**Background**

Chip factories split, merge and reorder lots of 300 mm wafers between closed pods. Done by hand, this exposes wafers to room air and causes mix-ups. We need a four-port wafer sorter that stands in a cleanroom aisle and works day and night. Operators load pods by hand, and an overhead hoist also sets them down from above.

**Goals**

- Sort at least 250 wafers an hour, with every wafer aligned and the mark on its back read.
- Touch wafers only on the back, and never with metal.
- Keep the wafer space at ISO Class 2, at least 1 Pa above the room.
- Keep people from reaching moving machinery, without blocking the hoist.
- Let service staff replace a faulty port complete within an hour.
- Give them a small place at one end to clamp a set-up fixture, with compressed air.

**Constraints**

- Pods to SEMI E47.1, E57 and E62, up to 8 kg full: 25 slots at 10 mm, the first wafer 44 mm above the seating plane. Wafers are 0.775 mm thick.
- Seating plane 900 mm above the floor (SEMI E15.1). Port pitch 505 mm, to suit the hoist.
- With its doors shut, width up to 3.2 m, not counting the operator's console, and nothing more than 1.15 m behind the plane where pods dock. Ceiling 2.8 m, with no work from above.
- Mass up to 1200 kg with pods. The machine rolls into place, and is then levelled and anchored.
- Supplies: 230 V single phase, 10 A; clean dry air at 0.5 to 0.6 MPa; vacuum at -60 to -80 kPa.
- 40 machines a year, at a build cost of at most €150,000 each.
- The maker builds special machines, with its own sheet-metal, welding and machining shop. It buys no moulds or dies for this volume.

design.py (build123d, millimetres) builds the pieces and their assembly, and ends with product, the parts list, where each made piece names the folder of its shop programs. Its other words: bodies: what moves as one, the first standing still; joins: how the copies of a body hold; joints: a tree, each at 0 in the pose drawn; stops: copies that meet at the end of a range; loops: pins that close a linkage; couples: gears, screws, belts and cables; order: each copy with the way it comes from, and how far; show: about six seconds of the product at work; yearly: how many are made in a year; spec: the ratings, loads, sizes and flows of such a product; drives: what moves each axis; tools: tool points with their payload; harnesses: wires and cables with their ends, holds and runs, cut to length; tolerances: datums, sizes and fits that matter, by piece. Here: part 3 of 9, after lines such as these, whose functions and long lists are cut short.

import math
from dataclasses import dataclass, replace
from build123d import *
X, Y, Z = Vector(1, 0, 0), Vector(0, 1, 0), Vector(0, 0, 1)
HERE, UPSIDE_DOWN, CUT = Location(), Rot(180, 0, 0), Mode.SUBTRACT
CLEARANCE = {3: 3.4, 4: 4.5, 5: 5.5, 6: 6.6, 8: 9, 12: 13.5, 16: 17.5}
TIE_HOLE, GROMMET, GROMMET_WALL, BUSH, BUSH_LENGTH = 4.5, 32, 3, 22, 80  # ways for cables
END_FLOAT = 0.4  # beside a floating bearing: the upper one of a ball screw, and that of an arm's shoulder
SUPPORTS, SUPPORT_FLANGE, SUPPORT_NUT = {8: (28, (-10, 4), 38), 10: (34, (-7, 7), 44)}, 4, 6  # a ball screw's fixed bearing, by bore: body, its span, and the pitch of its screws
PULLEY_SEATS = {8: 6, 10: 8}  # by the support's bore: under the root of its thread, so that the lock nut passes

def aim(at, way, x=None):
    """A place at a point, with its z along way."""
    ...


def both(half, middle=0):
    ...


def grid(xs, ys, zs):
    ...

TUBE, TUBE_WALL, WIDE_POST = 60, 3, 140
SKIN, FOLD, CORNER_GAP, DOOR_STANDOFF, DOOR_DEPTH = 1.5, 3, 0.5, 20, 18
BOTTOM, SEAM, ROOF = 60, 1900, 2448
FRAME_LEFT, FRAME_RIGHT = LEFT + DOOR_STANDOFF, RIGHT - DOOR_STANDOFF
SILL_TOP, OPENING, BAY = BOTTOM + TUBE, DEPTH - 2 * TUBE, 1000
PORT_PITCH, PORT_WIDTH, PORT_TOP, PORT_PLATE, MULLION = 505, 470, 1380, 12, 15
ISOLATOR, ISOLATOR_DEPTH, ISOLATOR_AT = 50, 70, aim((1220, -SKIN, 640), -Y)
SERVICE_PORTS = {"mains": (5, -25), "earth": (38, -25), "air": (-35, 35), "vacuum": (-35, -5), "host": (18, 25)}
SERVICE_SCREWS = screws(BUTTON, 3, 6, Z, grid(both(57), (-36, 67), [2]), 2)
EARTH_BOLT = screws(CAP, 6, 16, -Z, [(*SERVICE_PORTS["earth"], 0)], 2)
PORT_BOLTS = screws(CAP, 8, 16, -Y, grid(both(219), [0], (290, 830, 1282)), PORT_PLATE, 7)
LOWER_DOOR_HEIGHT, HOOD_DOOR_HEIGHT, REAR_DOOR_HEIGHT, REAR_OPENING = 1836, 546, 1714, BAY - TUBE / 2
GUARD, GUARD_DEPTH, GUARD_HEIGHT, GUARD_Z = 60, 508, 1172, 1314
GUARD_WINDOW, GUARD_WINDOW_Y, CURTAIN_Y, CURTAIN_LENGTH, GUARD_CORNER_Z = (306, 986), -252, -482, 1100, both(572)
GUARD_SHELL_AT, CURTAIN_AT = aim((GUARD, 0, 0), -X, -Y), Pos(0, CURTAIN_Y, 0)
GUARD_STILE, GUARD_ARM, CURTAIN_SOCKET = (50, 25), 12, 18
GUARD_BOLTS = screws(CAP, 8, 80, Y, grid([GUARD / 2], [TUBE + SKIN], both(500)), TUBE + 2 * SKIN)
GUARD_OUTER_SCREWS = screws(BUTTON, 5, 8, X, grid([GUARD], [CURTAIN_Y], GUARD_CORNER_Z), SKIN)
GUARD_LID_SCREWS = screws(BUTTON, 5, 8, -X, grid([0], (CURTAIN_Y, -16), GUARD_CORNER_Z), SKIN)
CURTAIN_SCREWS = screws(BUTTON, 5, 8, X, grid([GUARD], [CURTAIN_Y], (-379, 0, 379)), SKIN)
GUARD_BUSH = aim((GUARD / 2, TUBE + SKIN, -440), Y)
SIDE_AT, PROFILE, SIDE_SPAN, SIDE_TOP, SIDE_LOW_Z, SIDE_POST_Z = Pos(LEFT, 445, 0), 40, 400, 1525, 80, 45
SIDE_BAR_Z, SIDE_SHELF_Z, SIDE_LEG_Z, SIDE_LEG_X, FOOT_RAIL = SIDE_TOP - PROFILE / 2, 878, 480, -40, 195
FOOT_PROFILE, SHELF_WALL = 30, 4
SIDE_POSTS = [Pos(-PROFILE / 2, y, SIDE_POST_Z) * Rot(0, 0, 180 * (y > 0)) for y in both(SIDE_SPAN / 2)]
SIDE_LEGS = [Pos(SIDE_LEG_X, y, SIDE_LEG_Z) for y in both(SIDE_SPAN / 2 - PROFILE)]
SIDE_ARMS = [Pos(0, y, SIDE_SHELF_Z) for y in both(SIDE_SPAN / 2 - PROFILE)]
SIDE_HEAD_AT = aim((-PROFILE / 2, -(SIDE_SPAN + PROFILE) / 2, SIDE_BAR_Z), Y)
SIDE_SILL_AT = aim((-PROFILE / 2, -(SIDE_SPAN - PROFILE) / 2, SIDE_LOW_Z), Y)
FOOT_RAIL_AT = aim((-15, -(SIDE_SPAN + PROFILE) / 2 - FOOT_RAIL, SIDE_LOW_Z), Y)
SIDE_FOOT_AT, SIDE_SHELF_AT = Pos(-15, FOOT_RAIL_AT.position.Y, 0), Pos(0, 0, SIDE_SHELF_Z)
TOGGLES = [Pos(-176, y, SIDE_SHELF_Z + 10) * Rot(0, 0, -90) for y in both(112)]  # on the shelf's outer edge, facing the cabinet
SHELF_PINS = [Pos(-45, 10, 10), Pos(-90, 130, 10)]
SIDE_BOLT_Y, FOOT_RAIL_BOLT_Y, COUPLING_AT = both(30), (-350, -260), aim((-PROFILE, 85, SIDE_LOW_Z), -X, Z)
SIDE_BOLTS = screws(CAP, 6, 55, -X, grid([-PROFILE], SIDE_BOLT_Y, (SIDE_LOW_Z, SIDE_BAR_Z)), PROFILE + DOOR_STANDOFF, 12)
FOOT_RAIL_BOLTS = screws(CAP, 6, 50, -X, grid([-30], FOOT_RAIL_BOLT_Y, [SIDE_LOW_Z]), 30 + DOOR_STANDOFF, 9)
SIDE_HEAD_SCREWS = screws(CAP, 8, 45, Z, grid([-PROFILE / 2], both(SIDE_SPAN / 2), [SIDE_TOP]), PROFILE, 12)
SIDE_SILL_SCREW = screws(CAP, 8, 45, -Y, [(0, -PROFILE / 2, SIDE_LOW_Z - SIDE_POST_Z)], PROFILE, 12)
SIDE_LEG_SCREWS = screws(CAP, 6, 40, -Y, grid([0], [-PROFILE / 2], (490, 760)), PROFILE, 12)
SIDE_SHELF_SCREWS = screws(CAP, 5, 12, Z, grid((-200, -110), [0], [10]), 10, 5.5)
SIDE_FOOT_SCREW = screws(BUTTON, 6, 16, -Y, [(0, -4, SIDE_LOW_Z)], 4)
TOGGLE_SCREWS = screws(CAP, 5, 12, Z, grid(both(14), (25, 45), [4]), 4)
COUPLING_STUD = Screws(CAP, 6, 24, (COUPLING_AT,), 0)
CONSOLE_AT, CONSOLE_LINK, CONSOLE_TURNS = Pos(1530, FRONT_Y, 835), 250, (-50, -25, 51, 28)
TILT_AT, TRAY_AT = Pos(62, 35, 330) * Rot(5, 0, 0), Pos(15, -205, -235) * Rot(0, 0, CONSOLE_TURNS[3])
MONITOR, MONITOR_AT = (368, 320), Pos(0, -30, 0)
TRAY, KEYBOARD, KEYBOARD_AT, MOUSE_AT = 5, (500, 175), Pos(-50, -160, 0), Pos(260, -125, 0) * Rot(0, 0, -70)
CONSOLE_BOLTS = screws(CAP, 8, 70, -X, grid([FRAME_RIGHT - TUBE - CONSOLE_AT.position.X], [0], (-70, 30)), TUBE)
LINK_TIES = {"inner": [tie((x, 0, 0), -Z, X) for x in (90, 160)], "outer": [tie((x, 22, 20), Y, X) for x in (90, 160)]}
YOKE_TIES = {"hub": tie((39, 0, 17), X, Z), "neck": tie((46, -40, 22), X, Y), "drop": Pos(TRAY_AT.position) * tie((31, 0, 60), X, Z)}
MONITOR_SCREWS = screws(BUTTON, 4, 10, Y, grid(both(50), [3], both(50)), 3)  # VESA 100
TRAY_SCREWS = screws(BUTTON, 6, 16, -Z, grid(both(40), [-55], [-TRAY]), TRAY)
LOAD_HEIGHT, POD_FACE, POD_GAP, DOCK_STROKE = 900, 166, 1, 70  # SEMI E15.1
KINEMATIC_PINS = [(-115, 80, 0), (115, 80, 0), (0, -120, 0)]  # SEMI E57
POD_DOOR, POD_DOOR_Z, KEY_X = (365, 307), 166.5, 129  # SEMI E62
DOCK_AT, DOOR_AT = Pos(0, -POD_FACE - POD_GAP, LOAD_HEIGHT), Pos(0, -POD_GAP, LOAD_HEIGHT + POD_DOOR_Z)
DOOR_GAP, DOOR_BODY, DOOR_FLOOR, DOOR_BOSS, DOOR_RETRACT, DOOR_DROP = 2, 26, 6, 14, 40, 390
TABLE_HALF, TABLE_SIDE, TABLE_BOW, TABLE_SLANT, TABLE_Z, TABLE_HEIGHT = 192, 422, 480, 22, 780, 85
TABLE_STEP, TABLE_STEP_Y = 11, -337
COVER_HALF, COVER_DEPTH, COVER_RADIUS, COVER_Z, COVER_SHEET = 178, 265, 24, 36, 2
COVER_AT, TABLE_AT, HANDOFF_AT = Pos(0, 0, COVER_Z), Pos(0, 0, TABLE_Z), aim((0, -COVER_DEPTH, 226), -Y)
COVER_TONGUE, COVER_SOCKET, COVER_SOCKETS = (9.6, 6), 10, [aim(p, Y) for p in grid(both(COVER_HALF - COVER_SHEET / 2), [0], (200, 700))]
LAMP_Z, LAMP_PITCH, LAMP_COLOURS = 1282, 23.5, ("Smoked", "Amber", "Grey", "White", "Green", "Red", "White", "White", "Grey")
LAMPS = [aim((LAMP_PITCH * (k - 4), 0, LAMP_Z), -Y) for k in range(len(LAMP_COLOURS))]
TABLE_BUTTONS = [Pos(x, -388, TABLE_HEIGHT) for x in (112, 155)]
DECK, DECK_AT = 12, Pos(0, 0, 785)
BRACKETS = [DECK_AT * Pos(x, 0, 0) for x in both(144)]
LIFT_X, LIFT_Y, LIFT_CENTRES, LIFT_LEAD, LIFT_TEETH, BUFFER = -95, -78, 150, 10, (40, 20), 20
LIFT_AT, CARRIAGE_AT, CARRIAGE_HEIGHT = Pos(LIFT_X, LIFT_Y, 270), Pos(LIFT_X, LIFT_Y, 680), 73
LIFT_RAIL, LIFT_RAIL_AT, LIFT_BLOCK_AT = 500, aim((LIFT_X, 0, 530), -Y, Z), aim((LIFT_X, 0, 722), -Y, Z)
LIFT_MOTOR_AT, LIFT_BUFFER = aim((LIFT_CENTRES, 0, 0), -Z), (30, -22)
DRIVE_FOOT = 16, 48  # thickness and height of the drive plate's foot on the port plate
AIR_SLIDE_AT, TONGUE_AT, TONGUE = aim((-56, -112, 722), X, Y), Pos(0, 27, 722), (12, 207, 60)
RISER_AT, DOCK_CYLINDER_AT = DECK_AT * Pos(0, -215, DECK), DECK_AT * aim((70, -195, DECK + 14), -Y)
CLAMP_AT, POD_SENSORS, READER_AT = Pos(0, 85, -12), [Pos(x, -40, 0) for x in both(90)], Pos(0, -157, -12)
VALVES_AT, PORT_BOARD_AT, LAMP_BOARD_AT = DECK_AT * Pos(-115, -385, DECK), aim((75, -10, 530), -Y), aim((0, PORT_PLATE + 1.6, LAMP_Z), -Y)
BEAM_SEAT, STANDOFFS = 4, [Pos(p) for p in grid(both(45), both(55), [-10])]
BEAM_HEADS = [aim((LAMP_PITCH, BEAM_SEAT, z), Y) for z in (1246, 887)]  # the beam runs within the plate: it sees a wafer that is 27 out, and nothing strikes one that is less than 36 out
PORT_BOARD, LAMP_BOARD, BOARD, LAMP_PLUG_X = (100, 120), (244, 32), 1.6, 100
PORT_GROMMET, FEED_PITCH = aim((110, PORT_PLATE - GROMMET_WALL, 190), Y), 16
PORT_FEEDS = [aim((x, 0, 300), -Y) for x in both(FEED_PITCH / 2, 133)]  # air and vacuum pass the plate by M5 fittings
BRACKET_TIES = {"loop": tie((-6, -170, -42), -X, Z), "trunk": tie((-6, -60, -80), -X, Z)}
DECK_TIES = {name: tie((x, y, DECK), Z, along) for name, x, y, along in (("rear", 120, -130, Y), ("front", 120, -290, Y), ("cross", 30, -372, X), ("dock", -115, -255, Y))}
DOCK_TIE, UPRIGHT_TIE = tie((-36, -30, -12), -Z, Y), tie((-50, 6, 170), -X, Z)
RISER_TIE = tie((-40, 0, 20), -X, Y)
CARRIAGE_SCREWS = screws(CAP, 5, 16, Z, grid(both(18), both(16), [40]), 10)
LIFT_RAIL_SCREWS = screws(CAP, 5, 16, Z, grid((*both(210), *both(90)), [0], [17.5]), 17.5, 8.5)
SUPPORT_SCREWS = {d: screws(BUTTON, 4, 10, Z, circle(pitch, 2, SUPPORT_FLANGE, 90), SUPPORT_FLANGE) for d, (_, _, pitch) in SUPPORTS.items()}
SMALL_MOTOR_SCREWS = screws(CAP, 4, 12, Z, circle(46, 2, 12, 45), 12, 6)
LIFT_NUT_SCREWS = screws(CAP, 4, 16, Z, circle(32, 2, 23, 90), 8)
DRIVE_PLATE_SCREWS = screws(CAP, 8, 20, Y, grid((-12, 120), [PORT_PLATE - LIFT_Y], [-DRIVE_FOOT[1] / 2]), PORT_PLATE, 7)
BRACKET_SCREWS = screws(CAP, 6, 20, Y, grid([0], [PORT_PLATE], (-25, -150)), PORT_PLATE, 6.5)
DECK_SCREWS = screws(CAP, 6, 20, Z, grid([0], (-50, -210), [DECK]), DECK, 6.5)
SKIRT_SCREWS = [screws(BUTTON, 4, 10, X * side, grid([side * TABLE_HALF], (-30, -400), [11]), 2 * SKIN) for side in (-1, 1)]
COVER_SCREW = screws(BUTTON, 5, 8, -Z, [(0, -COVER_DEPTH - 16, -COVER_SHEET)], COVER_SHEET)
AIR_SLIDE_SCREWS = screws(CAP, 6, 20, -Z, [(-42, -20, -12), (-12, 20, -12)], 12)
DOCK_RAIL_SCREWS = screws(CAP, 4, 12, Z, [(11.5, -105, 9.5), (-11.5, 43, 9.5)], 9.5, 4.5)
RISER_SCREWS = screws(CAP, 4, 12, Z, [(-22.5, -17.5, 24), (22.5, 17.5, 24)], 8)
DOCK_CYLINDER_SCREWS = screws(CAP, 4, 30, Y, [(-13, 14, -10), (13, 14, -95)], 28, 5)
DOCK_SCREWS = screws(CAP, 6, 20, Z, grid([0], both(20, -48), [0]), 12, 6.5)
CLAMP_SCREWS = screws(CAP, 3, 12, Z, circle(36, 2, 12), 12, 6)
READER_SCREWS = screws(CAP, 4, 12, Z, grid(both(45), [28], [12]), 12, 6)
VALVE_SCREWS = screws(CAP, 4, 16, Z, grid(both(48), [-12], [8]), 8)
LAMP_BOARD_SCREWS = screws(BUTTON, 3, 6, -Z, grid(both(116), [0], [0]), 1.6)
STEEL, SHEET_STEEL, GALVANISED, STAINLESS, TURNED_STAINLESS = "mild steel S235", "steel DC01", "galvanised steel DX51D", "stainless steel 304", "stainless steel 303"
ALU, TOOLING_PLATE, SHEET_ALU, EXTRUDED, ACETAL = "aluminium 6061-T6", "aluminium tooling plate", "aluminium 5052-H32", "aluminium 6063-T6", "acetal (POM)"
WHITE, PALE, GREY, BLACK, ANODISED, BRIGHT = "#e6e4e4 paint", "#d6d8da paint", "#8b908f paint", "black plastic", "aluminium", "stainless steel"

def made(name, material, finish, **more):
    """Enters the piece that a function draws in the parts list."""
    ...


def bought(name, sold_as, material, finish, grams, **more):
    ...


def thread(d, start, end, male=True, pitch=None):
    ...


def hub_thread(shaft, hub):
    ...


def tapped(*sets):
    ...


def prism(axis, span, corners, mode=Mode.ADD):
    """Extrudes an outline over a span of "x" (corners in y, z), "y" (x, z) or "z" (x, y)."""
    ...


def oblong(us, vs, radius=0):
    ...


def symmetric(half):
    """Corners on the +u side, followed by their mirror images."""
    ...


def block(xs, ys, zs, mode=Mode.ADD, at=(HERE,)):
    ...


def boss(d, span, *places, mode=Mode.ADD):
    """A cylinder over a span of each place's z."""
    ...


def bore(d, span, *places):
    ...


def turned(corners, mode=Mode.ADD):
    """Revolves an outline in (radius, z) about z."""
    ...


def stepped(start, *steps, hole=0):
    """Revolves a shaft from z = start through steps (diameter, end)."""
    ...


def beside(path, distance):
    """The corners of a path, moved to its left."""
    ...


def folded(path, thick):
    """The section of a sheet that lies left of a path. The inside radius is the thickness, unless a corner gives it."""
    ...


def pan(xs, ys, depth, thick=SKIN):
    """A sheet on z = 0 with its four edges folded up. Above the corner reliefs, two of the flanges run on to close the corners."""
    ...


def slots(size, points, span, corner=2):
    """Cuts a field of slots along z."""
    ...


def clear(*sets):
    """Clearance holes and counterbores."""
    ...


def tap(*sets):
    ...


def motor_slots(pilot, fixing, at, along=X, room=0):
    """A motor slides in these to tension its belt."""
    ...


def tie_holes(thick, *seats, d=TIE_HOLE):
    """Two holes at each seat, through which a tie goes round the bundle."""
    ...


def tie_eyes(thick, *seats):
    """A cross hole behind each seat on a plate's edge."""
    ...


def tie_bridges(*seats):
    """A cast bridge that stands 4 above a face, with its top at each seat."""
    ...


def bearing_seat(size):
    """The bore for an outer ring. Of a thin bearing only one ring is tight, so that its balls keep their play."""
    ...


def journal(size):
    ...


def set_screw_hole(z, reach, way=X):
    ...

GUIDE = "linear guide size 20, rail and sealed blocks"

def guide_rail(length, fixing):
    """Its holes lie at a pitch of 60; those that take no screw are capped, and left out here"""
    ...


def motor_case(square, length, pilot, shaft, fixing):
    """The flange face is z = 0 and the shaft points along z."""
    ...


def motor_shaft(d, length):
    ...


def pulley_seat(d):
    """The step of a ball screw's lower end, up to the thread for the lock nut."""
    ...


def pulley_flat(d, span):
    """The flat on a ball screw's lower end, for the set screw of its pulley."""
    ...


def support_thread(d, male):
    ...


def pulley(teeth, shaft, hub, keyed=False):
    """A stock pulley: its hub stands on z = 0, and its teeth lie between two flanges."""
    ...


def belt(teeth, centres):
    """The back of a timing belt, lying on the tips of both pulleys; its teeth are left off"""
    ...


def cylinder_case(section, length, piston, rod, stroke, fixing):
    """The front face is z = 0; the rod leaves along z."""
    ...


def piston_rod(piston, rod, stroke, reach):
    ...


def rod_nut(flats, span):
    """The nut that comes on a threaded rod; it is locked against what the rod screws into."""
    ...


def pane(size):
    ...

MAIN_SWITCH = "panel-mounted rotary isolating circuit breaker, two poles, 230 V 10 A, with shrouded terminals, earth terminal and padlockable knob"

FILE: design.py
@bought("Isolator", MAIN_SWITCH, "PC-ABS V0", "#e8cf2a plastic", 200, threads=[thread(ISOLATOR, (0, 0, -SKIN), (0, 0, -14), pitch=1.5)])
def make_isolator():
    with BuildPart() as part:
        prism("z", (0, 8), oblong(both(33), both(33), 5))
        stepped(-ISOLATOR_DEPTH, (ISOLATOR - 3, -14), (ISOLATOR, 0))
        block(both(2), (0, ISOLATOR / 2 + 2), (-SKIN, 0))  # a nib keeps it from turning
        bore(10.1, (-20, 8))
    return part.part


@bought("Isolator knob", MAIN_SWITCH, "PA6", "#a81418 plastic", 25)
def make_isolator_knob():
    with BuildPart() as part:
        stepped(-20, (10, 8), (48, 14))
        prism("x", both(6), symmetric([(24, 14), (22, 34, 6)]))
        bore(8, both(6), aim((0, -10, 24), X))  # for the padlock
    return part.part


for size in (14, 16, 22, ISOLATOR):
    bought(f"Lock nut M{size}", f"panel lock nut M{size} x 1.5", "brass C360", "nickel", size // 2, threads=[thread(size, (0, 0, 0), (0, 0, 4), False, 1.5)])


@made("Service plate", STAINLESS, "#6f746e paint")
def make_service_plate():
    with BuildPart() as part:
        prism("z", (0, 2), oblong(both(64), both(76), 3))
        for port, d in (("mains", 16.3), ("air", 14.3), ("vacuum", 14.3), ("host", 22.3)):
            bore(d, (0, 2), Pos(*SERVICE_PORTS[port]))
        clear(SERVICE_SCREWS, EARTH_BOLT)
    return part.part


def bulkhead(neck, body, outside, inside, hole):
    """A fitting whose shoulder lies on z = 0, with its threaded neck through the wall."""
    with BuildPart() as part:
        stepped(-inside, (neck, 0), (body, 5), (body - 3, outside), hole=hole)
    return part.part


@bought("Mains gland", "cable gland M16 x 1.5", "PA6", BLACK, 12, threads=[thread(16, (0, 0, 0), (0, 0, -8), pitch=1.5)])
def make_mains_gland():
    return bulkhead(16, 24, 25, 8, 9)


@bought("Bulkhead union", "bulkhead push-in union 8, M14 x 1.5", "brass C360", "nickel", 30, threads=[thread(14, (0, 0, 0), (0, 0, -18), pitch=1.5)])
def make_bulkhead_union():
    return bulkhead(14, 19, 12, 18, 6)


@bought("Earth stud", "clinch earth stud M6 x 12", STAINLESS, BRIGHT, 4, threads=[thread(6, (0, 0, 0), (0, 0, 10.5))])
def make_earth_stud():
    with BuildPart() as part:
        stepped(-SKIN - 1, (9, -SKIN), (6.08, 0), (6, 10.5))
    return part.part


@bought("Host socket", "panel RJ45 coupler M22 with flap", "PA6", "#c8c8c8 plastic", 35, threads=[thread(22, (0, 0, 0), (0, 0, -22), pitch=1.5)])
def make_host_socket():
    with BuildPart() as part:
        prism("z", (0, 14), oblong(both(20), both(24), 4))
        boss(22, (-22, 0))
        block(both(6), both(4), (-22, -8), CUT)
    return part.part


@bought("Side grommet", "closed grommet 20", "rubber EPDM", "black rubber", 6)
def make_side_grommet():
    with BuildPart() as part:
        turned([(0, -10), (16, -10, 6), (16, 0), (10, 0), (10, SKIN), (10.7, SKIN), (9, 5), (0, 5)])
    return part.part


@bought("Grommet", "slit cable grommet 32 for 3 walls", "rubber EPDM", "black rubber", 7)
def make_grommet():
    with BuildPart() as part:
        stepped(-2, (GROMMET + 1.4, 0), (GROMMET, GROMMET_WALL), (GROMMET + 6, GROMMET_WALL + 2), hole=GROMMET - 4)
    return part.part


BUSH_BEAD, BUSH_FLANGE = BUSH + 0.5, 26
BUSH_NECKS = {name: (BUSH - 0.1, (-wall - 0.4, 0)) for name, wall in (("Cable bush", TUBE_WALL), ("Console bush", SKIN))}


@made("Cable bush", ACETAL, "white plastic")
@made("Console bush", ACETAL, "white plastic")
def make_cable_bush(name):
    """It takes the leads of a light curtain or of the console through a post. Its bead snaps in behind the first wall."""
    shank, (neck, _) = BUSH_NECKS[name]
    outside, inside, bead, flange = shank / 2, BUSH / 2 - 2.5, BUSH_BEAD / 2, BUSH_FLANGE / 2
    with BuildPart() as part:
        turned([(inside, -BUSH_LENGTH), (outside - 0.5, -BUSH_LENGTH), (outside, 2 - BUSH_LENGTH), (outside, neck - 4), (bead, neck - 1), (bead, neck), (outside, neck), (outside, 0), (flange, 0), (flange, 2), (inside, 2)])
    return part.part


@bought("Side gasket", "self-adhesive hollow sponge seal 15 x 22, 30 N/m when squeezed by 3.5, joined to a U", "foam", "black rubber", 110)
def make_side_gasket():
    """Drawn as the shut door squeezes it against the frame."""
    top, edge = (SEAM - TUBE - SILL_TOP) / 2 + 7, OPENING + 10
    path = [(10, top), (edge, top), (edge, -top), (10, -top)]
    with BuildPart() as part:
        prism("z", (SKIN, DOOR_STANDOFF), path + beside(path, 15)[::-1])
        prism("z", (SKIN + 2, DOOR_STANDOFF - 2), beside(path, 2) + beside(path, 13)[::-1], CUT)
    return part.part


@bought("Rear gasket", "self-adhesive closed-cell foam strip 12 x 4.5", "foam", "black rubber", 20)
def make_rear_gasket():
    """It lies on three folds of the door, drawn squeezed into the gap."""
    top, edge = REAR_DOOR_HEIGHT / 2, REAR_OPENING - 3
    path = [(10, top), (edge, top), (edge, -top), (10, -top)]
    with BuildPart() as part:
        prism("z", (6, DOOR_DEPTH), path + beside(path, 3)[::-1])
    return part.part


# ---------------------------------------------------------------- Guards
@made("Guard shell", SHEET_STEEL, WHITE)
def make_guard_shell():
    with BuildPart() as part:
        pan((0, GUARD_DEPTH), both(GUARD_HEIGHT / 2), GUARD - SKIN)
        slots(GUARD_WINDOW, [(-GUARD_WINDOW_Y, 0)], (0, SKIN))
        bore(BUSH + 1, (-BUSH_LENGTH, 0), GUARD_SHELL_AT.inverse() * GUARD_BUSH)
        clear(*[s.seen_from(GUARD_SHELL_AT) for s in (GUARD_BOLTS, GUARD_OUTER_SCREWS, CURTAIN_SCREWS)])
    return part.part


@made("Guard lid", SHEET_STEEL, WHITE)
def make_guard_lid():
    with BuildPart() as part:
        block((0, SKIN), (-GUARD_DEPTH, 0), both(GUARD_HEIGHT / 2))
        prism("x", (0, SKIN), oblong(both(GUARD_WINDOW[0] / 2, GUARD_WINDOW_Y), both(GUARD_WINDOW[1] / 2), 2), CUT)
        prism("x", (0, SKIN), oblong(both(14, CURTAIN_Y), both(CURTAIN_LENGTH / 2 + 2), 12), CUT)
        clear(GUARD_LID_SCREWS)
    return part.part


@made("Guard stile", ALU, ANODISED)
def make_guard_stile():
    with BuildPart() as part:
        block((SKIN, SKIN + GUARD_STILE[0]), (-SKIN - GUARD_STILE[1], -SKIN), both(GUARD_HEIGHT / 2 - 4))
        bore(BUSH + 1, (-2 * TUBE, 0), GUARD_BUSH)
        tap(GUARD_BOLTS, GUARD_LID_SCREWS)
    return part.part


@made("Guard arm", ALU, ANODISED)
def make_guard_arm():
    """Two are TIG welded to the stile. They carry a push on the guard's front edge back to the bolts; shell and lid are screwed to their tips."""
    root, tip, heel = -SKIN - GUARD_STILE[1], CURTAIN_Y - 12, SKIN + GUARD_STILE[0]
    with BuildPart() as part:
        prism("z", both(GUARD_ARM / 2), [(SKIN, root), (SKIN, tip, 3), (GUARD - SKIN, tip, 3), (GUARD - SKIN, root - 30), (heel, root)])
        bore(5, (0, 10), aim((SKIN, CURTAIN_Y, 0), X), aim((GUARD - SKIN, CURTAIN_Y, 0), -X))
    return part.part


@made("Guard pane", "PC ESD", "#141412 plastic")
def make_guard_pane():
    return pane((GUARD_WINDOW[0] + 30, GUARD_WINDOW[1] + 30))


CURTAIN = "safety light curtain bar, type 4, 1100 high, resolution 14, 15 ms, 24 V 5 W, on its mounting rail"


@bought("Light curtain", CURTAIN, EXTRUDED, "black paint", 1200, threads=tapped(CURTAIN_SCREWS.seen_from(CURTAIN_AT)))
def make_light_curtain():
    with BuildPart() as part:
        prism("z", both(CURTAIN_LENGTH / 2 + 4), oblong((3, 38), both(17), 2))
        block((38, GUARD - SKIN), both(9), both(420))
        block((CURTAIN_SOCKET, 38), both(17), (-CURTAIN_LENGTH, -520), CUT)  # the end cap with the socket
        tap(CURTAIN_SCREWS.seen_from(CURTAIN_AT))
    return part.part


@bought("Curtain lens", CURTAIN, "acrylic", "#a8800e plastic", 50)
def make_curtain_lens():
    with BuildPart() as part:
        block((0.5, 3), both(7), both(CURTAIN_LENGTH / 2 - 30))
    return part.part


# ---------------------------------------------------------------- Side frame
def slotted_section(size):
    """Stock T-slot extrusion; its core hole is the tap drill of the end screw."""
    with BuildSketch() as section:
        RectangleRounded(size, size, size / 10)
        Circle({30: 5, 40: 6.8}[size] / 2, mode=CUT)
        with PolarLocations(0.45 * size, 4):
            Rectangle(0.12 * size, 0.2 * size, mode=CUT)
        with PolarLocations(0.3 * size, 4):
            RectangleRounded(0.2 * size, 0.3 * size, 1, mode=CUT)
        with GridLocations(0.65 * size, 0.65 * size, 2, 2):
            RectangleRounded(0.2 * size, 0.2 * size, 1, mode=CUT)
    return section.sketch


def slotted_profile(size, length):
    extrude(slotted_section(size), length)


@made("Side post", EXTRUDED, ANODISED)
def make_side_post():
    with BuildPart() as part:
        slotted_profile(PROFILE, SIDE_TOP - PROFILE - SIDE_POST_Z)
        clear(SIDE_SILL_SCREW, SIDE_LEG_SCREWS)
        tap(SIDE_HEAD_SCREWS.seen_from(SIDE_POSTS[0]))
    return part.part


@made("Side head", EXTRUDED, ANODISED)
def make_side_head():
    with BuildPart() as part:
        slotted_profile(PROFILE, SIDE_SPAN + PROFILE)
        clear(SIDE_HEAD_SCREWS.seen_from(SIDE_HEAD_AT), SIDE_BOLTS.seen_from(SIDE_HEAD_AT))
    return part.part


@made("Side sill", EXTRUDED, ANODISED)
def make_side_sill():
    with BuildPart() as part:
        slotted_profile(PROFILE, SIDE_SPAN - PROFILE)
        tap(COUPLING_STUD.seen_from(SIDE_SILL_AT))
        clear(SIDE_BOLTS.seen_from(SIDE_SILL_AT))
        tap(SIDE_SILL_SCREW.at(*SIDE_POSTS).seen_from(SIDE_SILL_AT))
    return part.part


@made("Foot rail", EXTRUDED, ANODISED)
def make_foot_rail():
    with BuildPart() as part:
        slotted_profile(FOOT_PROFILE, FOOT_RAIL)
        clear(FOOT_RAIL_BOLTS.seen_from(FOOT_RAIL_AT))
        tap(SIDE_FOOT_SCREW.at(SIDE_FOOT_AT).seen_from(FOOT_RAIL_AT))
    return part.part


@made("Side foot", STEEL, WHITE)
def make_side_foot():
    """The floor anchor."""
    with BuildPart() as part:
        prism("x", both(14), folded([(-4, SIDE_LOW_Z + 15), (-4, 0), (30, 0)], 4))
        prism("z", (0, 4), [(-14, 5), (-14, 30), (-48, 30, 6), (-48, -20, 6), (-18, -20, 4), (-18, 5)])
        bore(11, (0, 4), Pos(-33, 5))
        clear(SIDE_FOOT_SCREW)
    return part.part


@made("Side spacer", ALU, ANODISED)
def make_side_spacer():
    with BuildPart() as part:
        block((-360, 40), both(8), (0, DOOR_STANDOFF - SKIN))
        bore(CLEARANCE[6], (0, DOOR_STANDOFF), *[Pos(y, 0) for y in (*FOOT_RAIL_BOLT_Y, *SIDE_BOLT_Y)])
    return part.part


@made("Shelf leg", EXTRUDED, ANODISED)
def make_shelf_leg():
    with BuildPart() as part:
        with BuildSketch():
            Rectangle(60, PROFILE)
        extrude(amount=SIDE_SHELF_Z - 20 - SIDE_LEG_Z)
        tap(*[SIDE_LEG_SCREWS.at(post).seen_from(leg) for post, leg in zip(SIDE_POSTS, SIDE_LEGS)])
    return part.part


@made("Shelf arm", EXTRUDED, ANODISED)
def make_shelf_arm():
    with BuildPart() as part:
        block((-220, -8), both(PROFILE / 2), (-20, 0))
        block((-220, -8), both(PROFILE / 2 - SHELF_WALL), (SHELF_WALL - 20, -SHELF_WALL), CUT)
        tap(SIDE_SHELF_SCREWS)
    return part.part


@made("Side shelf", ALU, ANODISED)
def make_side_shelf():
    with BuildPart() as part:
        prism("z", (0, 10), oblong((-220, -6), both(178), 4))
        bore(8, (-10, 0), *SHELF_PINS)
        clear(SIDE_SHELF_SCREWS.at(*SIDE_ARMS).seen_from(SIDE_SHELF_AT))
        tap(TOGGLE_SCREWS.at(*TOGGLES).seen_from(SIDE_SHELF_AT))
    return part.part


@made("Shelf pin", ACETAL, BLACK)
def make_shelf_pin():
    with BuildPart() as part:
        turned([(0, -9), (3.5, -9), (4.02, -8), (4.02, 0), (7, 0), (7, 16), (4, 20), (0, 20)])
    return part.part


@bought("Air coupling", "self-sealing air coupling socket with push-in 8 inlet and M6 stud", "brass C360", "nickel", 60, threads=[thread(6, (0, 0, 0), (0, 0, -24))])
def make_air_coupling():
    """It stays shut until a fixture's plug is pushed in."""
    with BuildPart() as part:
        prism("z", (0, 16), oblong(both(12), both(8), 2))
        stepped(-24, (6, 0), (14, 28))
        bore(6, (18, 28))
    return part.part


TOGGLE, TOGGLE_PIVOT = "toggle clamp 1 kN with upright handle, hold-down arm and M8 spindle", aim((0, -30, 24), X)


@bought("Toggle base", TOGGLE, STEEL, "zinc steel", 110)
def make_toggle_base():
    with BuildPart() as part:
        prism("z", (0, 4), oblong(both(20), (-42, 54), 4))
        prism("x", both(9), [(-42, 4), (16, 4), (10, 34, 4), (-42, 34, 6)])
        block(both(5), (-42, -22), (16, 34), CUT)
        boss(6, both(9), TOGGLE_PIVOT)
        clear(TOGGLE_SCREWS)
    return part.part


@bought("Toggle lever", TOGGLE, STEEL, "zinc steel", 100)
def make_toggle_lever():
    with BuildPart() as part:
        prism("x", both(4.9), [(-38, 60), (-38, 16, 8), (-22, 16, 8), (-22, 38), (80, 38), (80, 50), (-22, 50), (-22, 60)])
        for d, span in ((14, (15, 22)), (8, (20, 64)), (13, (34, 38)), (13, (50, 54))):
            boss(d, span, Pos(0, 72, 0))  # spindle with its pad and nuts, set for a base plate of 15
        prism("z", (45, 100), oblong(both(10), both(8, -30), 4))
        bore(6.1, both(9), TOGGLE_PIVOT)
    return part.part


# ---------------------------------------------------------------- Console
CONSOLE = "monitor and keyboard arm with friction joints, 15 kg"


@bought("Console bracket", CONSOLE, ALU, PALE, 600, threads=tapped(CONSOLE_BOLTS))
def make_console_bracket():
    wall = FRAME_RIGHT - CONSOLE_AT.position.X
    with BuildPart() as part:
        block((wall, wall + 15), both(21), (-85, 45))
        prism("y", both(18), [(wall, 0), (0, 0), (0, -35), (wall, -58)])
        stepped(-35, (50, 0), (20, 40))
        tap(CONSOLE_BOLTS)
    return part.part


@bought("Console inner link", CONSOLE, ALU, PALE, 900)
def make_console_inner_link():
    end = Pos(CONSOLE_LINK, 0, 0)
    with BuildPart() as part:
        prism("x", (0, CONSOLE_LINK), oblong(both(18), (4, 36), 8))
        boss(50, (0, 45))
        boss(54, (0, 55), end)
        boss(20, (55, 85), end)
        bore(20.1, (0, 40))
        tie_bridges(*LINK_TIES["inner"])
    return part.part


@bought("Console outer link", CONSOLE, ALU, PALE, 800)
def make_console_outer_link():
    end = Pos(CONSOLE_LINK, 0, 0)
    with BuildPart() as part:
        prism("x", (0, CONSOLE_LINK), oblong(both(18), (4, 34), 8))
        boss(54, (0, 38))
        boss(66, (0, 35), end)
        boss(20, (35, 60), end)
        bore(20.1, (0, 30))
        tie_bridges(*LINK_TIES["outer"])
    return part.part


@bought("Console yoke", CONSOLE, ALU, WHITE, 2400)
def make_console_yoke():
    """The hub with its riser to the monitor and its drop link to the tray."""
    head, tray = TILT_AT.position, TRAY_AT.position
    with BuildPart() as part:
        boss(70, (0, 35))
        for x, y, z, wide in ((-28, 14, 25, 60), (-10, 40, 150, 46), (head.X, head.Y + 20, head.Z - 25, 40)):
            with BuildSketch(Plane.XY.offset(z)):
                with Locations((x, y)):
                    RectangleRounded(wide, 32, 8)
        loft(ruled=True)
        boss(40, (-68, -20), aim((0, 20, 60), X))  # tension knob
        prism("x", both(22, head.X), oblong((head.Y - 14, head.Y + 38), (head.Z - 28, head.Z + 14), 10))
        block(both(10.1), (-20, 16), both(18), CUT, [Pos(head)])
        boss(10, both(22), aim(head, X))
        front, back, sole = tray.Y - 16, tray.Y + 16, tray.Z + 24
        prism("x", both(27, tray.X), [(-15, 42), (-60, 42, 15), (front, sole + 68, 15), (front, sole), (back, sole), (back, sole + 56, 15), (-60, 1), (-15, 1)])
        bore(20.1, (0, 25))
        bore(16.1, (24, 54), TRAY_AT)
        tie_bridges(*YOKE_TIES.values())
    return part.part


@bought("Console tray carrier", CONSOLE, ALU, BLACK, 220, threads=tapped(TRAY_SCREWS))
def make_console_tray_carrier():
    with BuildPart() as part:
        stepped(8, (32, 24), (16, 54))
        block(both(14), (-45, 0), (8, 20))
        prism("z", (0, 32), oblong(both(55), (-68, -42), 5))
        tap(TRAY_SCREWS)
    return part.part


@bought("Console head", CONSOLE, ALU, BLACK, 250)
def make_console_head():
    back = MONITOR_AT.position.Y
    with BuildPart() as part:
        prism("y", (back, back + 3), oblong(both(58), both(58), 8))
        prism("x", both(10), [(back + 3, -11), (11, -11, 10), (11, 11, 10), (back + 3, 11)])
        bore(10.1, both(10), aim((0, 0, 0), X))
        clear(MONITOR_SCREWS.at(MONITOR_AT))
    return part.part


DISPLAY, BEZEL = "monitor 17 inch with USB hub, 20 V 20 W by USB-C", 16


@bought("Monitor case", DISPLAY, "ABS", BLACK, 2200, threads=tapped(MONITOR_SCREWS))
def make_monitor_case():
    wide, high = MONITOR[0] / 2, MONITOR[1] / 2
    with BuildPart() as part:
        prism("y", (-42, -16), oblong(both(wide), both(high), 6))
        prism("y", (-16, 0), oblong(both(wide - 50), both(high - 45), 20))
        block(both(wide - BEZEL), (-42, -36), both(high - BEZEL), CUT)
        tap(MONITOR_SCREWS)
    return part.part


@bought("Monitor screen", DISPLAY, "glass", "#bccbe6 plastic", 1200)
def make_monitor_screen():
    with BuildPart() as part:
        block(both(MONITOR[0] / 2 - BEZEL - 1.5), (-40, -36), both(MONITOR[1] / 2 - BEZEL - 1.5))
    return part.part


@made("Keyboard tray", SHEET_ALU, PALE)
def make_keyboard_tray():
    x, y, _ = KEYBOARD_AT.position
    left, right, front = x - KEYBOARD[0] / 2 - 10, x + KEYBOARD[0] / 2 + 115, y - KEYBOARD[1] / 2
    with BuildPart() as part:
        prism("z", (-TRAY, 0), oblong((left, right), (front + 15, -42), 10))
        clear(TRAY_SCREWS)
    return part.part


@bought("Keyboard", "USB keyboard with hub, 5 V 0.5 W", "ABS", "#38363c plastic", 650)
def make_keyboard():
    wide, deep = KEYBOARD[0] / 2, KEYBOARD[1] / 2
    columns = [-224 + 19 * k for k in range(15)] + [85 + 19 * k for k in range(3)] + [167 + 19 * k for k in range(4)]
    with BuildPart() as part:
        prism("z", (0, 16), oblong(both(wide), both(deep), 8))
        block(both(8), both(8), (16, 22), at=[Pos(p) for p in grid(columns, (-55, -36, -17, 2, 21, 52), [0])])
    return part.part

@bought("Mouse", "USB mouse 5 V 0.5 W", "ABS", "#38363c plastic", 90)
def make_mouse():
    with BuildPart() as part:
        prism("y", both(31), [(-58, 0), (58, 0), (58, 24, 14), (10, 44, 70), (-58, 24, 14)])
        fillet(part.edges().filter_by(lambda e: abs(e.center().Y) > 30 and e.center().Z > 1), 12)
    return part.part


# ---------------------------------------------------------------- Load port: plate, table and covers
TABLE_APEX = TABLE_SIDE + TABLE_HALF * math.tan(math.radians(TABLE_SLANT))
TABLE_PATH = [(-TABLE_HALF, 0), (-TABLE_HALF, -TABLE_SIDE), (0, -TABLE_APEX, TABLE_BOW), (TABLE_HALF, -TABLE_SIDE), (TABLE_HALF, 0)]


def table_outline(inset):
    """The table's plan, so far inside the skirt's outer face."""
    return [(*corner, radius) for corner, radius in zip(beside(TABLE_PATH, inset), (0, 3, TABLE_BOW + SKIN - inset, 3, 0))]


@made("Port plate", TOOLING_PLATE, WHITE)
def make_port_plate():
    """Port 470 wide at 505 (SEMI E63); it parts the drives from the clean space."""
    door_z, tongue_z = DOOR_AT.position.Z, TONGUE_AT.position.Z
    with BuildPart() as part:
        block(both(PORT_WIDTH / 2), (0, PORT_PLATE), (SILL_TOP, PORT_TOP))
        prism("y", (0, PORT_PLATE), oblong(both(POD_DOOR[0] / 2 + DOOR_GAP), both(POD_DOOR[1] / 2 + DOOR_GAP, door_z), 10), CUT)
        prism("y", (0, PORT_PLATE), oblong((-9, 13), (tongue_z - DOOR_DROP - 40, tongue_z + 52), 8), CUT)
        prism("y", (PORT_PLATE / 2, PORT_PLATE), oblong(both(108), both(14, LAMP_Z), 6.5), CUT)  # room for the lamps
        bore(12, (-PORT_PLATE, 0), *LAMPS)
        bore(GROMMET, (0, GROMMET_WALL), PORT_GROMMET)
        bore(GROMMET + 10, (-PORT_PLATE, 0), PORT_GROMMET)
        bore(5, (-PORT_PLATE, 0), *PORT_FEEDS)
        clear(PORT_BOLTS, BRACKET_SCREWS.at(*BRACKETS), DRIVE_PLATE_SCREWS.at(LIFT_AT))
        tap(LIFT_RAIL_SCREWS.at(LIFT_RAIL_AT), LAMP_BOARD_SCREWS.at(LAMP_BOARD_AT))
        bore(3, (-8, 0), *[PORT_BOARD_AT * at for at in STANDOFFS])
        top, bottom = (head.position for head in BEAM_HEADS)
        prism("y", (BEAM_SEAT, PORT_PLATE), oblong((top.X - 9, top.X + 45), (bottom.Z - 9, top.Z + 9), 6.5), CUT)  # room for the beam heads
        bore(4, (-BEAM_SEAT, 0), *BEAM_HEADS)
        bore(COVER_SOCKET, (0, COVER_TONGUE[1] + 1), *COVER_SOCKETS)
    return part.part


@made("Table bracket", ALU, ANODISED)
def make_table_bracket():
    with BuildPart() as part:
        prism("x", both(6), [(0, 0), (-230, 0), (-230, -25, 6), (-25, -175, 6), (0, -175)])
        tap(BRACKET_SCREWS, DECK_SCREWS)
        tie_holes(12, *BRACKET_TIES.values())
    return part.part


@made("Table deck", ALU, ANODISED)
def make_table_deck():
    own = DECK_AT.inverse()
    with BuildPart() as part:
        prism("z", (0, DECK), table_outline(2 * SKIN))
        bore(bearing_seat("608"), (0, 7 + END_FLOAT), Pos(LIFT_X, LIFT_Y))  # upper bearing of the lift screw
        bore(18, (0, DECK), Pos(LIFT_X, LIFT_Y))
        bore(5, (0, DECK), Pos(LIFT_X, LIFT_Y) * Pos(*LIFT_BUFFER))
        for xs, ys in (((100, 137), (-100, -35)), ((-174, -149.5), (-200, -155))):
            prism("z", (0, DECK), oblong(xs, ys, 10), CUT)  # ways for hoses and cables
        tie_holes(DECK, *DECK_TIES.values())
        clear(DECK_SCREWS.at(*BRACKETS).at(own))
        tap(COVER_SCREW, *[s.at(own * TABLE_AT) for s in SKIRT_SCREWS])
        tap(DOCK_RAIL_SCREWS.at(own * RISER_AT), DOCK_CYLINDER_SCREWS.at(own * DOCK_CYLINDER_AT), VALVE_SCREWS.at(own * VALVES_AT))
    return part.part


@made("Table skirt", SHEET_ALU, GREY)
def make_table_skirt():
    with BuildPart() as part:
        prism("z", (0, TABLE_HEIGHT), folded(TABLE_PATH, SKIN))
        clear(*SKIRT_SCREWS)
    return part.part


@made("Table top", SHEET_ALU, WHITE)
def make_table_top():
    """It steps up under the dock plate; the relief beside the step parts each flange in two. A leg at the bow stands on the deck."""
    half, low, high, relief = TABLE_HALF - SKIN, TABLE_HEIGHT, TABLE_HEIGHT + TABLE_STEP, 3 * SKIN
    front, leg, deck = RISER_AT.position.Y - DOCK_STROKE - 40, -459, DECK_AT.position.Z + DECK - TABLE_Z
    with BuildPart() as part:
        prism("x", both(half - 2 * SKIN), folded([(0, high), (TABLE_STEP_Y, high), (TABLE_STEP_Y, low), (-TABLE_APEX, low)], SKIN))
        prism("z", (0, high), table_outline(SKIN + 0.3), Mode.INTERSECT)
        block(both(20 + SKIN), (-TABLE_APEX, leg + relief), (0, low), CUT)
        prism("x", both(20), folded([(leg + relief, low), (leg, low), (leg, deck)], SKIN))
        for span, top in (((TABLE_STEP_Y + relief, 0), high), ((5 - TABLE_SIDE, TABLE_STEP_Y + SKIN - relief), low)):
            prism("y", span, folded([(half, 3), (half, top), (-half, top), (-half, 3)], SKIN))
        prism("z", (high - SKIN, high), symmetric([(52, -55, 8), (52, -150, 8), (108, -150, 8), (108, -295, 8), (66, -295, 8), (66, front, 8)]), CUT)  # for what hangs under the dock plate
        bore(16.2, (-SKIN, 0), *TABLE_BUTTONS)
        clear(*SKIRT_SCREWS)
    return part.part


@made("Lower cover", SHEET_STEEL, PALE)
def make_lower_cover():
    """It hangs in the port plate by four tongues, and comes off from the front after one screw under the table."""
    half = [(COVER_HALF, -COVER_DEPTH, COVER_RADIUS), (COVER_HALF, 0)]
    own, deck = COVER_AT.inverse(), DECK_AT.position.Z - COVER_Z
    with BuildPart() as part:
        prism("z", (0, deck - 1), folded([(-c[0], *c[1:]) for c in reversed(half)] + half, COVER_SHEET))
        block(both(COVER_SHEET / 2), both(COVER_TONGUE[0] / 2), (0, COVER_TONGUE[1]), at=[own * at for at in COVER_SOCKETS])
        block(both(33), both(5, -COVER_DEPTH), (deck - 7, deck), CUT)
        prism("x", both(30), folded([(COVER_SHEET - COVER_DEPTH, deck - 7), (COVER_SHEET - COVER_DEPTH, deck), (-COVER_DEPTH - 26, deck)], COVER_SHEET))
        block(both(15), both(20), both(5), CUT, [own * HANDOFF_AT])
        clear(COVER_SCREW.at(own * DECK_AT))
    return part.part


@made("Cover floor", SHEET_STEEL, PALE)
def make_cover_floor():
    """It keeps fingers from the door lift's belt, and lets out the air that leaks through the port plate."""
    half, front = COVER_HALF - COVER_SHEET, COVER_SHEET - COVER_DEPTH
    with BuildPart() as part:
        prism("z", (0, COVER_SHEET), symmetric([(half, front, COVER_RADIUS), (half, -COVER_SHEET)]))
        slots((6, 80), grid(range(-140, 141, 20), both(50, front / 2), [0]), (0, COVER_SHEET))
    return part.part


@bought("Handoff sensor", "snap-in optical handoff link 24 V 1 W", "PC", BLACK, 30)
def make_handoff_sensor():
    with BuildPart() as part:
        prism("z", (0, 2), oblong(both(18), both(23), 3))
        block(both(15), both(20), (-20, 0))
        block(both(15.5), both(6), (-5, -COVER_SHEET))
    return part.part


@bought("Table button", "snap-in piezo key 16, lit, 24 V", "PC", "white plastic", 12)
@bought("Reset button", "snap-in reset push button 16, one NO contact 24 V", "PC", "#2c3cb0 plastic", 12)
def make_table_button():
    with BuildPart() as part:
        turned([(0, -22), (7, -22), (7, -6), (8.6, -SKIN), (8, -SKIN), (8, 0), (12, 0), (12, 3), (11, 4), (0, 4)])
    return part.part


LAMP_FINISHES = {"Smoked": "#33363a", "Amber": "#c08a30", "Grey": "#a8acb0", "White": "#e6f0d2", "Green": "#8aa880", "Red": "#8c1c24"}
for colour, shade in LAMP_FINISHES.items():
    bought(f"{colour} lens", f"snap-in lamp lens 12, {colour.lower()}", "PC", f"{shade} plastic", 1)


def make_lens():
    with BuildPart() as part:
        turned([(0, -8), (5.6, -8), (6.35, -6), (5.95, -6), (5.95, 0), (7.5, 0), (7.5, 1), (6.5, 2), (0, 2)])
    return part.part


@made("Lamp board", "FR4", "green plastic")
def make_lamp_board():
    with BuildPart() as part:
        prism("z", (0, BOARD), oblong(both(LAMP_BOARD[0] / 2), both(LAMP_BOARD[1] / 2), 2))
        bore(3.2, (-BOARD, 0), *LAMP_BOARD_SCREWS.seats)
    return part.part


@made("Port board", "FR4", "green plastic")
def make_port_board():
    with BuildPart() as part:
        prism("z", (0, BOARD), oblong(both(PORT_BOARD[0] / 2), both(PORT_BOARD[1] / 2), 2))
        bore(4, (10, 12), *STANDOFFS)
    return part.part


@bought("Board standoff", "snap-top board standoff 10 with M3 stud", "PA6", "white plastic", 0.5, threads=[thread(3, (0, 0, 0), (0, 0, -6))])
def make_board_standoff():
    with BuildPart() as part:
        with BuildSketch():
            RegularPolygon(2.75, 6, major_radius=False)
        extrude(amount=10)
        boss(3, (-6, 0))
        turned([(0, 10), (1.95, 10), (1.95, 11.6), (2.35, 11.6), (1, 15), (0, 15)])
    return part.part


@bought("Beam head", "side-view through-beam head M4, 24 V, for protruding wafers", STAINLESS, BRIGHT, 4, threads=[thread(4, (0, 0, 0), (0, 0, -BEAM_SEAT))])
def make_beam_head():
    with BuildPart() as part:
        stepped(-BEAM_SEAT, (4, 0), (9, 7))
    return part.part


@bought("Port valves", "valve manifold with RS-485 node, five double-coil 5/3 closed-centre air valves with two meter-out speed controllers each, a reducer locked at 0.37 MPa ahead of the dock's valve, and a latching vacuum valve with vacuum switch, 24 V 0.4 W a coil", ALU, ANODISED, 500)
def make_port_valves():
    """Without power it locks the air in every cylinder and keeps the cups' vacuum. Needles throttle each cylinder's exhaust to the speed of its drive."""
    with BuildPart() as part:
        block(both(55), (-20, -4), (0, 8))
        block(both(40), both(25), (0, 26))
        block(both(5), (-32, 25), (26, 50), at=[Pos(12 * k - 30, 0, 0) for k in range(6)])
        block((35, 40), (-32, 25), (26, 50))
        boss(6, (50, 58), *[Pos(p) for p in grid(range(-30, 19, 12), (2, 16), [0])])  # the needles, with their lock nuts
        boss(16, (0, 14), aim((-40, 10, 14), -X))  # the dock's reducer
        clear(VALVE_SCREWS)
    return part.part


# ---------------------------------------------------------------- Load port: dock
DOCK_GUIDE, DOCK_CYLINDER = "wide miniature linear guide 42, rail and block", "air cylinder 16 x 70, double acting, with end cushions, rod nut and reed switches"
CLAMP_ACTUATOR = "vane air actuator, 90 degrees, 0.3 N m"
PIN_RELIEF, PIN_SHANK, PIN_SOCKET, CLAMP_NECK = (6.2, 2.5), 2.3, 3, (8, (12, 18))


@bought("Dock rail", DOCK_GUIDE, STAINLESS, BRIGHT, 480)
def make_dock_rail():
    with BuildPart() as part:
        prism("y", both(85, -DOCK_STROKE / 2), symmetric([(21, 0), (21, 4), (19.5, 6), (21, 8), (21, 9.5)]))
        clear(DOCK_RAIL_SCREWS)
    return part.part


@bought("Dock block", DOCK_GUIDE, STAINLESS, BRIGHT, 215, threads=tapped(RISER_SCREWS))
def make_dock_block():
    with BuildPart() as part:
        block(both(30), both(37), (3.4, 16))
        prism("y", both(37), symmetric([(21.05, 0), (21.05, 4), (19.55, 6), (21.05, 8), (21.05, 9.55)]), CUT)
        tap(RISER_SCREWS)
    return part.part


@made("Dock riser", ALU, ANODISED)
def make_dock_riser():
    own, top = RISER_AT.inverse(), LOAD_HEIGHT - 12 - RISER_AT.position.Z
    with BuildPart() as part:
        prism("y", both(28), symmetric([(30, 16), (30, 24), (12, 24, 6.5), (12, top)]))
        prism("y", both(6), [(30, 16), (45, 16, 10), (55, 5), (80, 5), (80, 24), (30, 24)])
        block((RISER_TIE.position.X, -30), both(6), (16, 24))
        bore(6, (0, 40), own * DOCK_CYLINDER_AT)
        tie_eyes(4, RISER_TIE)
        clear(RISER_SCREWS)
        tap(DOCK_SCREWS.at(own * DOCK_AT))
    return part.part


@made("Dock plate", ALU, ANODISED, threads=[thread(8, p, (*p[:2], -12), False) for p in KINEMATIC_PINS])
def make_dock_plate():
    """Its top is the load plane of SEMI E15.1."""
    with BuildPart() as part:
        prism("z", (-12, 0), oblong(both(165), (-145, 147), 8))
        bore(8, (-12, 0), *[Pos(p) for p in KINEMATIC_PINS], *POD_SENSORS)
        bore(26, (0, 12), CLAMP_AT)
        tie_holes(12, DOCK_TIE)
        clear(DOCK_SCREWS, CLAMP_SCREWS.at(CLAMP_AT), READER_SCREWS.at(READER_AT))
    return part.part


@made("Kinematic pin", TURNED_STAINLESS, BRIGHT, threads=[thread(8, (0, 0, -PIN_RELIEF[1]), (0, 0, -11))])
def make_kinematic_pin():
    """SEMI E57: 12 across, 13 high, with a shoulder of radius 15 that bears at 45 degrees."""
    with BuildPart() as part:
        with BuildSketch(Plane.XZ):
            with BuildLine():
                Polyline((1.5, 13), (0, 13), (0, -11), (3.2, -11), (4, -10.2), (4, -PIN_RELIEF[1]), (PIN_RELIEF[0] / 2, -PIN_RELIEF[1]), (PIN_RELIEF[0] / 2, 0), (6, 0), (6, PIN_SHANK))
                RadiusArc((6, PIN_SHANK), (1.5, 13), -15)
            make_face()
        revolve(axis=Axis.Z)
        bore(PIN_SOCKET, (-11, -5))
        with BuildSketch(Plane.XY.offset(-11)):
            RegularPolygon(PIN_SOCKET / 2, 6, major_radius=False)  # for a key, from under the dock plate
        extrude(amount=PIN_SOCKET, mode=CUT)
    return part.part


@bought("Dock cylinder", DOCK_CYLINDER, ALU, ANODISED, 190)
def make_dock_cylinder():
    return cylinder_case((36, 28), 105, 16, 6, DOCK_STROKE, DOCK_CYLINDER_SCREWS)


@bought("Dock rod", DOCK_CYLINDER, STAINLESS, BRIGHT, 35, threads=[thread(6, (0, 0, 14), (0, 0, 26))])
def make_dock_rod():
    with BuildPart() as part:
        piston_rod(16, 6, DOCK_STROKE, 26)
        rod_nut(10, (11, 14))
    return part.part


@bought("Clamp actuator", CLAMP_ACTUATOR, ALU, ANODISED, 75, threads=tapped(CLAMP_SCREWS))
def make_clamp_actuator():
    with BuildPart() as part:
        boss(44, (-21, 0))
        bore(5.1, (-15, 0))
        tap(CLAMP_SCREWS)
    return part.part


@bought("Clamp shaft", CLAMP_ACTUATOR, STAINLESS, BRIGHT, 4)
def make_clamp_shaft():
    with BuildPart() as part:
        boss(4.98, (-15, 9.5))
        block((2, 3), both(3), (2, 9.5), CUT)
    return part.part


@made("Clamp key", TURNED_STAINLESS, BRIGHT)
def make_clamp_key():
    """The cone under its head rides up on the ledge in the pod's base, and draws it down."""
    neck, (low, high) = CLAMP_NECK
    with BuildPart() as part:
        turned([(0, 1), (7.5, 1), (7.5, low), (neck / 2, low), (neck / 2, high), (7.5, high), (11, high + 1.2), (11, 22), (0, 22)])
        block(both(11), (neck / 2 + 0.2, 11), (high, 22), CUT, [HERE, Rot(0, 0, 180)])
        bore(5, (1, 10.5))
        set_screw_hole(6, 8)
    return part.part


@bought("Pod sensor", "proximity sensor M8, 24 V", STAINLESS, BRIGHT, 12, threads=[thread(8, (0, 0, 0), (0, 0, -22), pitch=1)])
def make_pod_sensor():
    with BuildPart() as part:
        stepped(-22, (8, 0), (12, 1.5))
    return part.part


@bought("Tag reader", "carrier tag reader 134 kHz, 24 V 2 W", "ABS", BLACK, 220, threads=tapped(READER_SCREWS))
def make_tag_reader():
    with BuildPart() as part:
        prism("z", (-21.5, 8), oblong(both(68), both(44), 6))
        block(both(68), (11.5, 44), (0, 8), CUT)  # seat of the dock plate
        block(both(68), (-15, 44), (-21.5, -10.5), CUT)  # clears the table's step
        tap(READER_SCREWS)
    return part.part


# ---------------------------------------------------------------- Load port: door lift
LIFT_SCREW, LIFT_MOTOR, AIR_SLIDE = "ball screw 12 x 10, ends machined", "servo motor 100 W 200 V 0.32 N m with 24 V brake and multi-turn absolute encoder", "guided air cylinder 20 x 40 with end cushions, table and reed switches"
LIFT_SPAN = DECK_AT.position.Z - LIFT_AT.position.Z


@bought("Lift rail", GUIDE, STEEL, BRIGHT, 1100)
def make_lift_rail():
    return guide_rail(LIFT_RAIL, LIFT_RAIL_SCREWS)


@made("Drive plate", ALU, ANODISED)
def make_drive_plate():
    """An angle, whose deep foot takes the moment of the screw's thrust."""
    thick, high = DRIVE_FOOT
    with BuildPart() as part:
        prism("z", (-12, 0), [(-30, -LIFT_Y), (-30, -36, 8), (LIFT_CENTRES + 28, -36, 8), (LIFT_CENTRES + 28, -LIFT_Y)])
        block((-30, LIFT_CENTRES + 28), (-LIFT_Y - thick, -LIFT_Y), (-high, -12))
        bore(SUPPORTS[8][0], (-12, 0))
        bore(5, (-12, 0), Pos(*LIFT_BUFFER))
        motor_slots(30, SMALL_MOTOR_SCREWS, LIFT_MOTOR_AT)
        tap(DRIVE_PLATE_SCREWS, SUPPORT_SCREWS[8])
    return part.part


@made("Lift carriage", ALU, ANODISED)
def make_lift_carriage():
    own = CARRIAGE_AT.inverse()
    with BuildPart() as part:
        prism("z", (0, CARRIAGE_HEIGHT), [(-27, 48), (-27, 38), (27, 38, 6.5), (27, -87), (39, -87), (39, 48)])
        prism("z", (0, 15), [(-27, 38), (-27, -32, 8), (27, -32, 10.5), (27, -50), (39, -50), (39, 38)])
        bore(24.1, (0, 15))
        clear(CARRIAGE_SCREWS.at(own * LIFT_BLOCK_AT), AIR_SLIDE_SCREWS.at(own * AIR_SLIDE_AT))
        tap(LIFT_NUT_SCREWS)
    return part.part


@bought("Lift screw", LIFT_SCREW, "steel C45", BRIGHT, 440, threads=support_thread(8, True))
def make_lift_screw():
    with BuildPart() as part:
        stepped(-40, pulley_seat(8), (8, SUPPORTS[8][1][1] + 0.5), (12, LIFT_SPAN), (journal("608"), LIFT_SPAN + 8))
        pulley_flat(PULLEY_SEATS[8], (-40, -31))
    return part.part


@bought("Lift nut", LIFT_SCREW, "steel C45", BRIGHT, 130)
def make_lift_nut():
    with BuildPart() as part:
        stepped(-12, (24, 15), (42, 23), hole=12.1)
        clear(LIFT_NUT_SCREWS)
    return part.part


@bought("Lift motor", LIFT_MOTOR, ALU, "black paint", 600, threads=tapped(SMALL_MOTOR_SCREWS))
def make_lift_motor():
    return motor_case(40, 115, 30, 8, SMALL_MOTOR_SCREWS)


@bought("Lift motor shaft", LIFT_MOTOR, "steel C45", BRIGHT, 20)
def make_lift_motor_shaft():
    return motor_shaft(8, 30)


@bought("Pulley 20T", "flanged timing pulley 3 mm pitch, 20 teeth, bore 8 with keyway", ALU, ANODISED, 12, threads=hub_thread(8, 20))
def make_pulley_20t():
    return pulley(20, 8, 20, keyed=True)


@bought("Pulley 40T", "flanged timing pulley 3 mm pitch, 40 teeth, bore 6", ALU, ANODISED, 38, threads=hub_thread(PULLEY_SEATS[8], 20))
def make_pulley_40t():
    return pulley(40, PULLEY_SEATS[8], 20)


@bought("Lift belt", "timing belt 3 mm pitch, 390 x 9", "rubber PU", "black rubber", 9)
def make_lift_belt():
    return belt(LIFT_TEETH, LIFT_CENTRES)
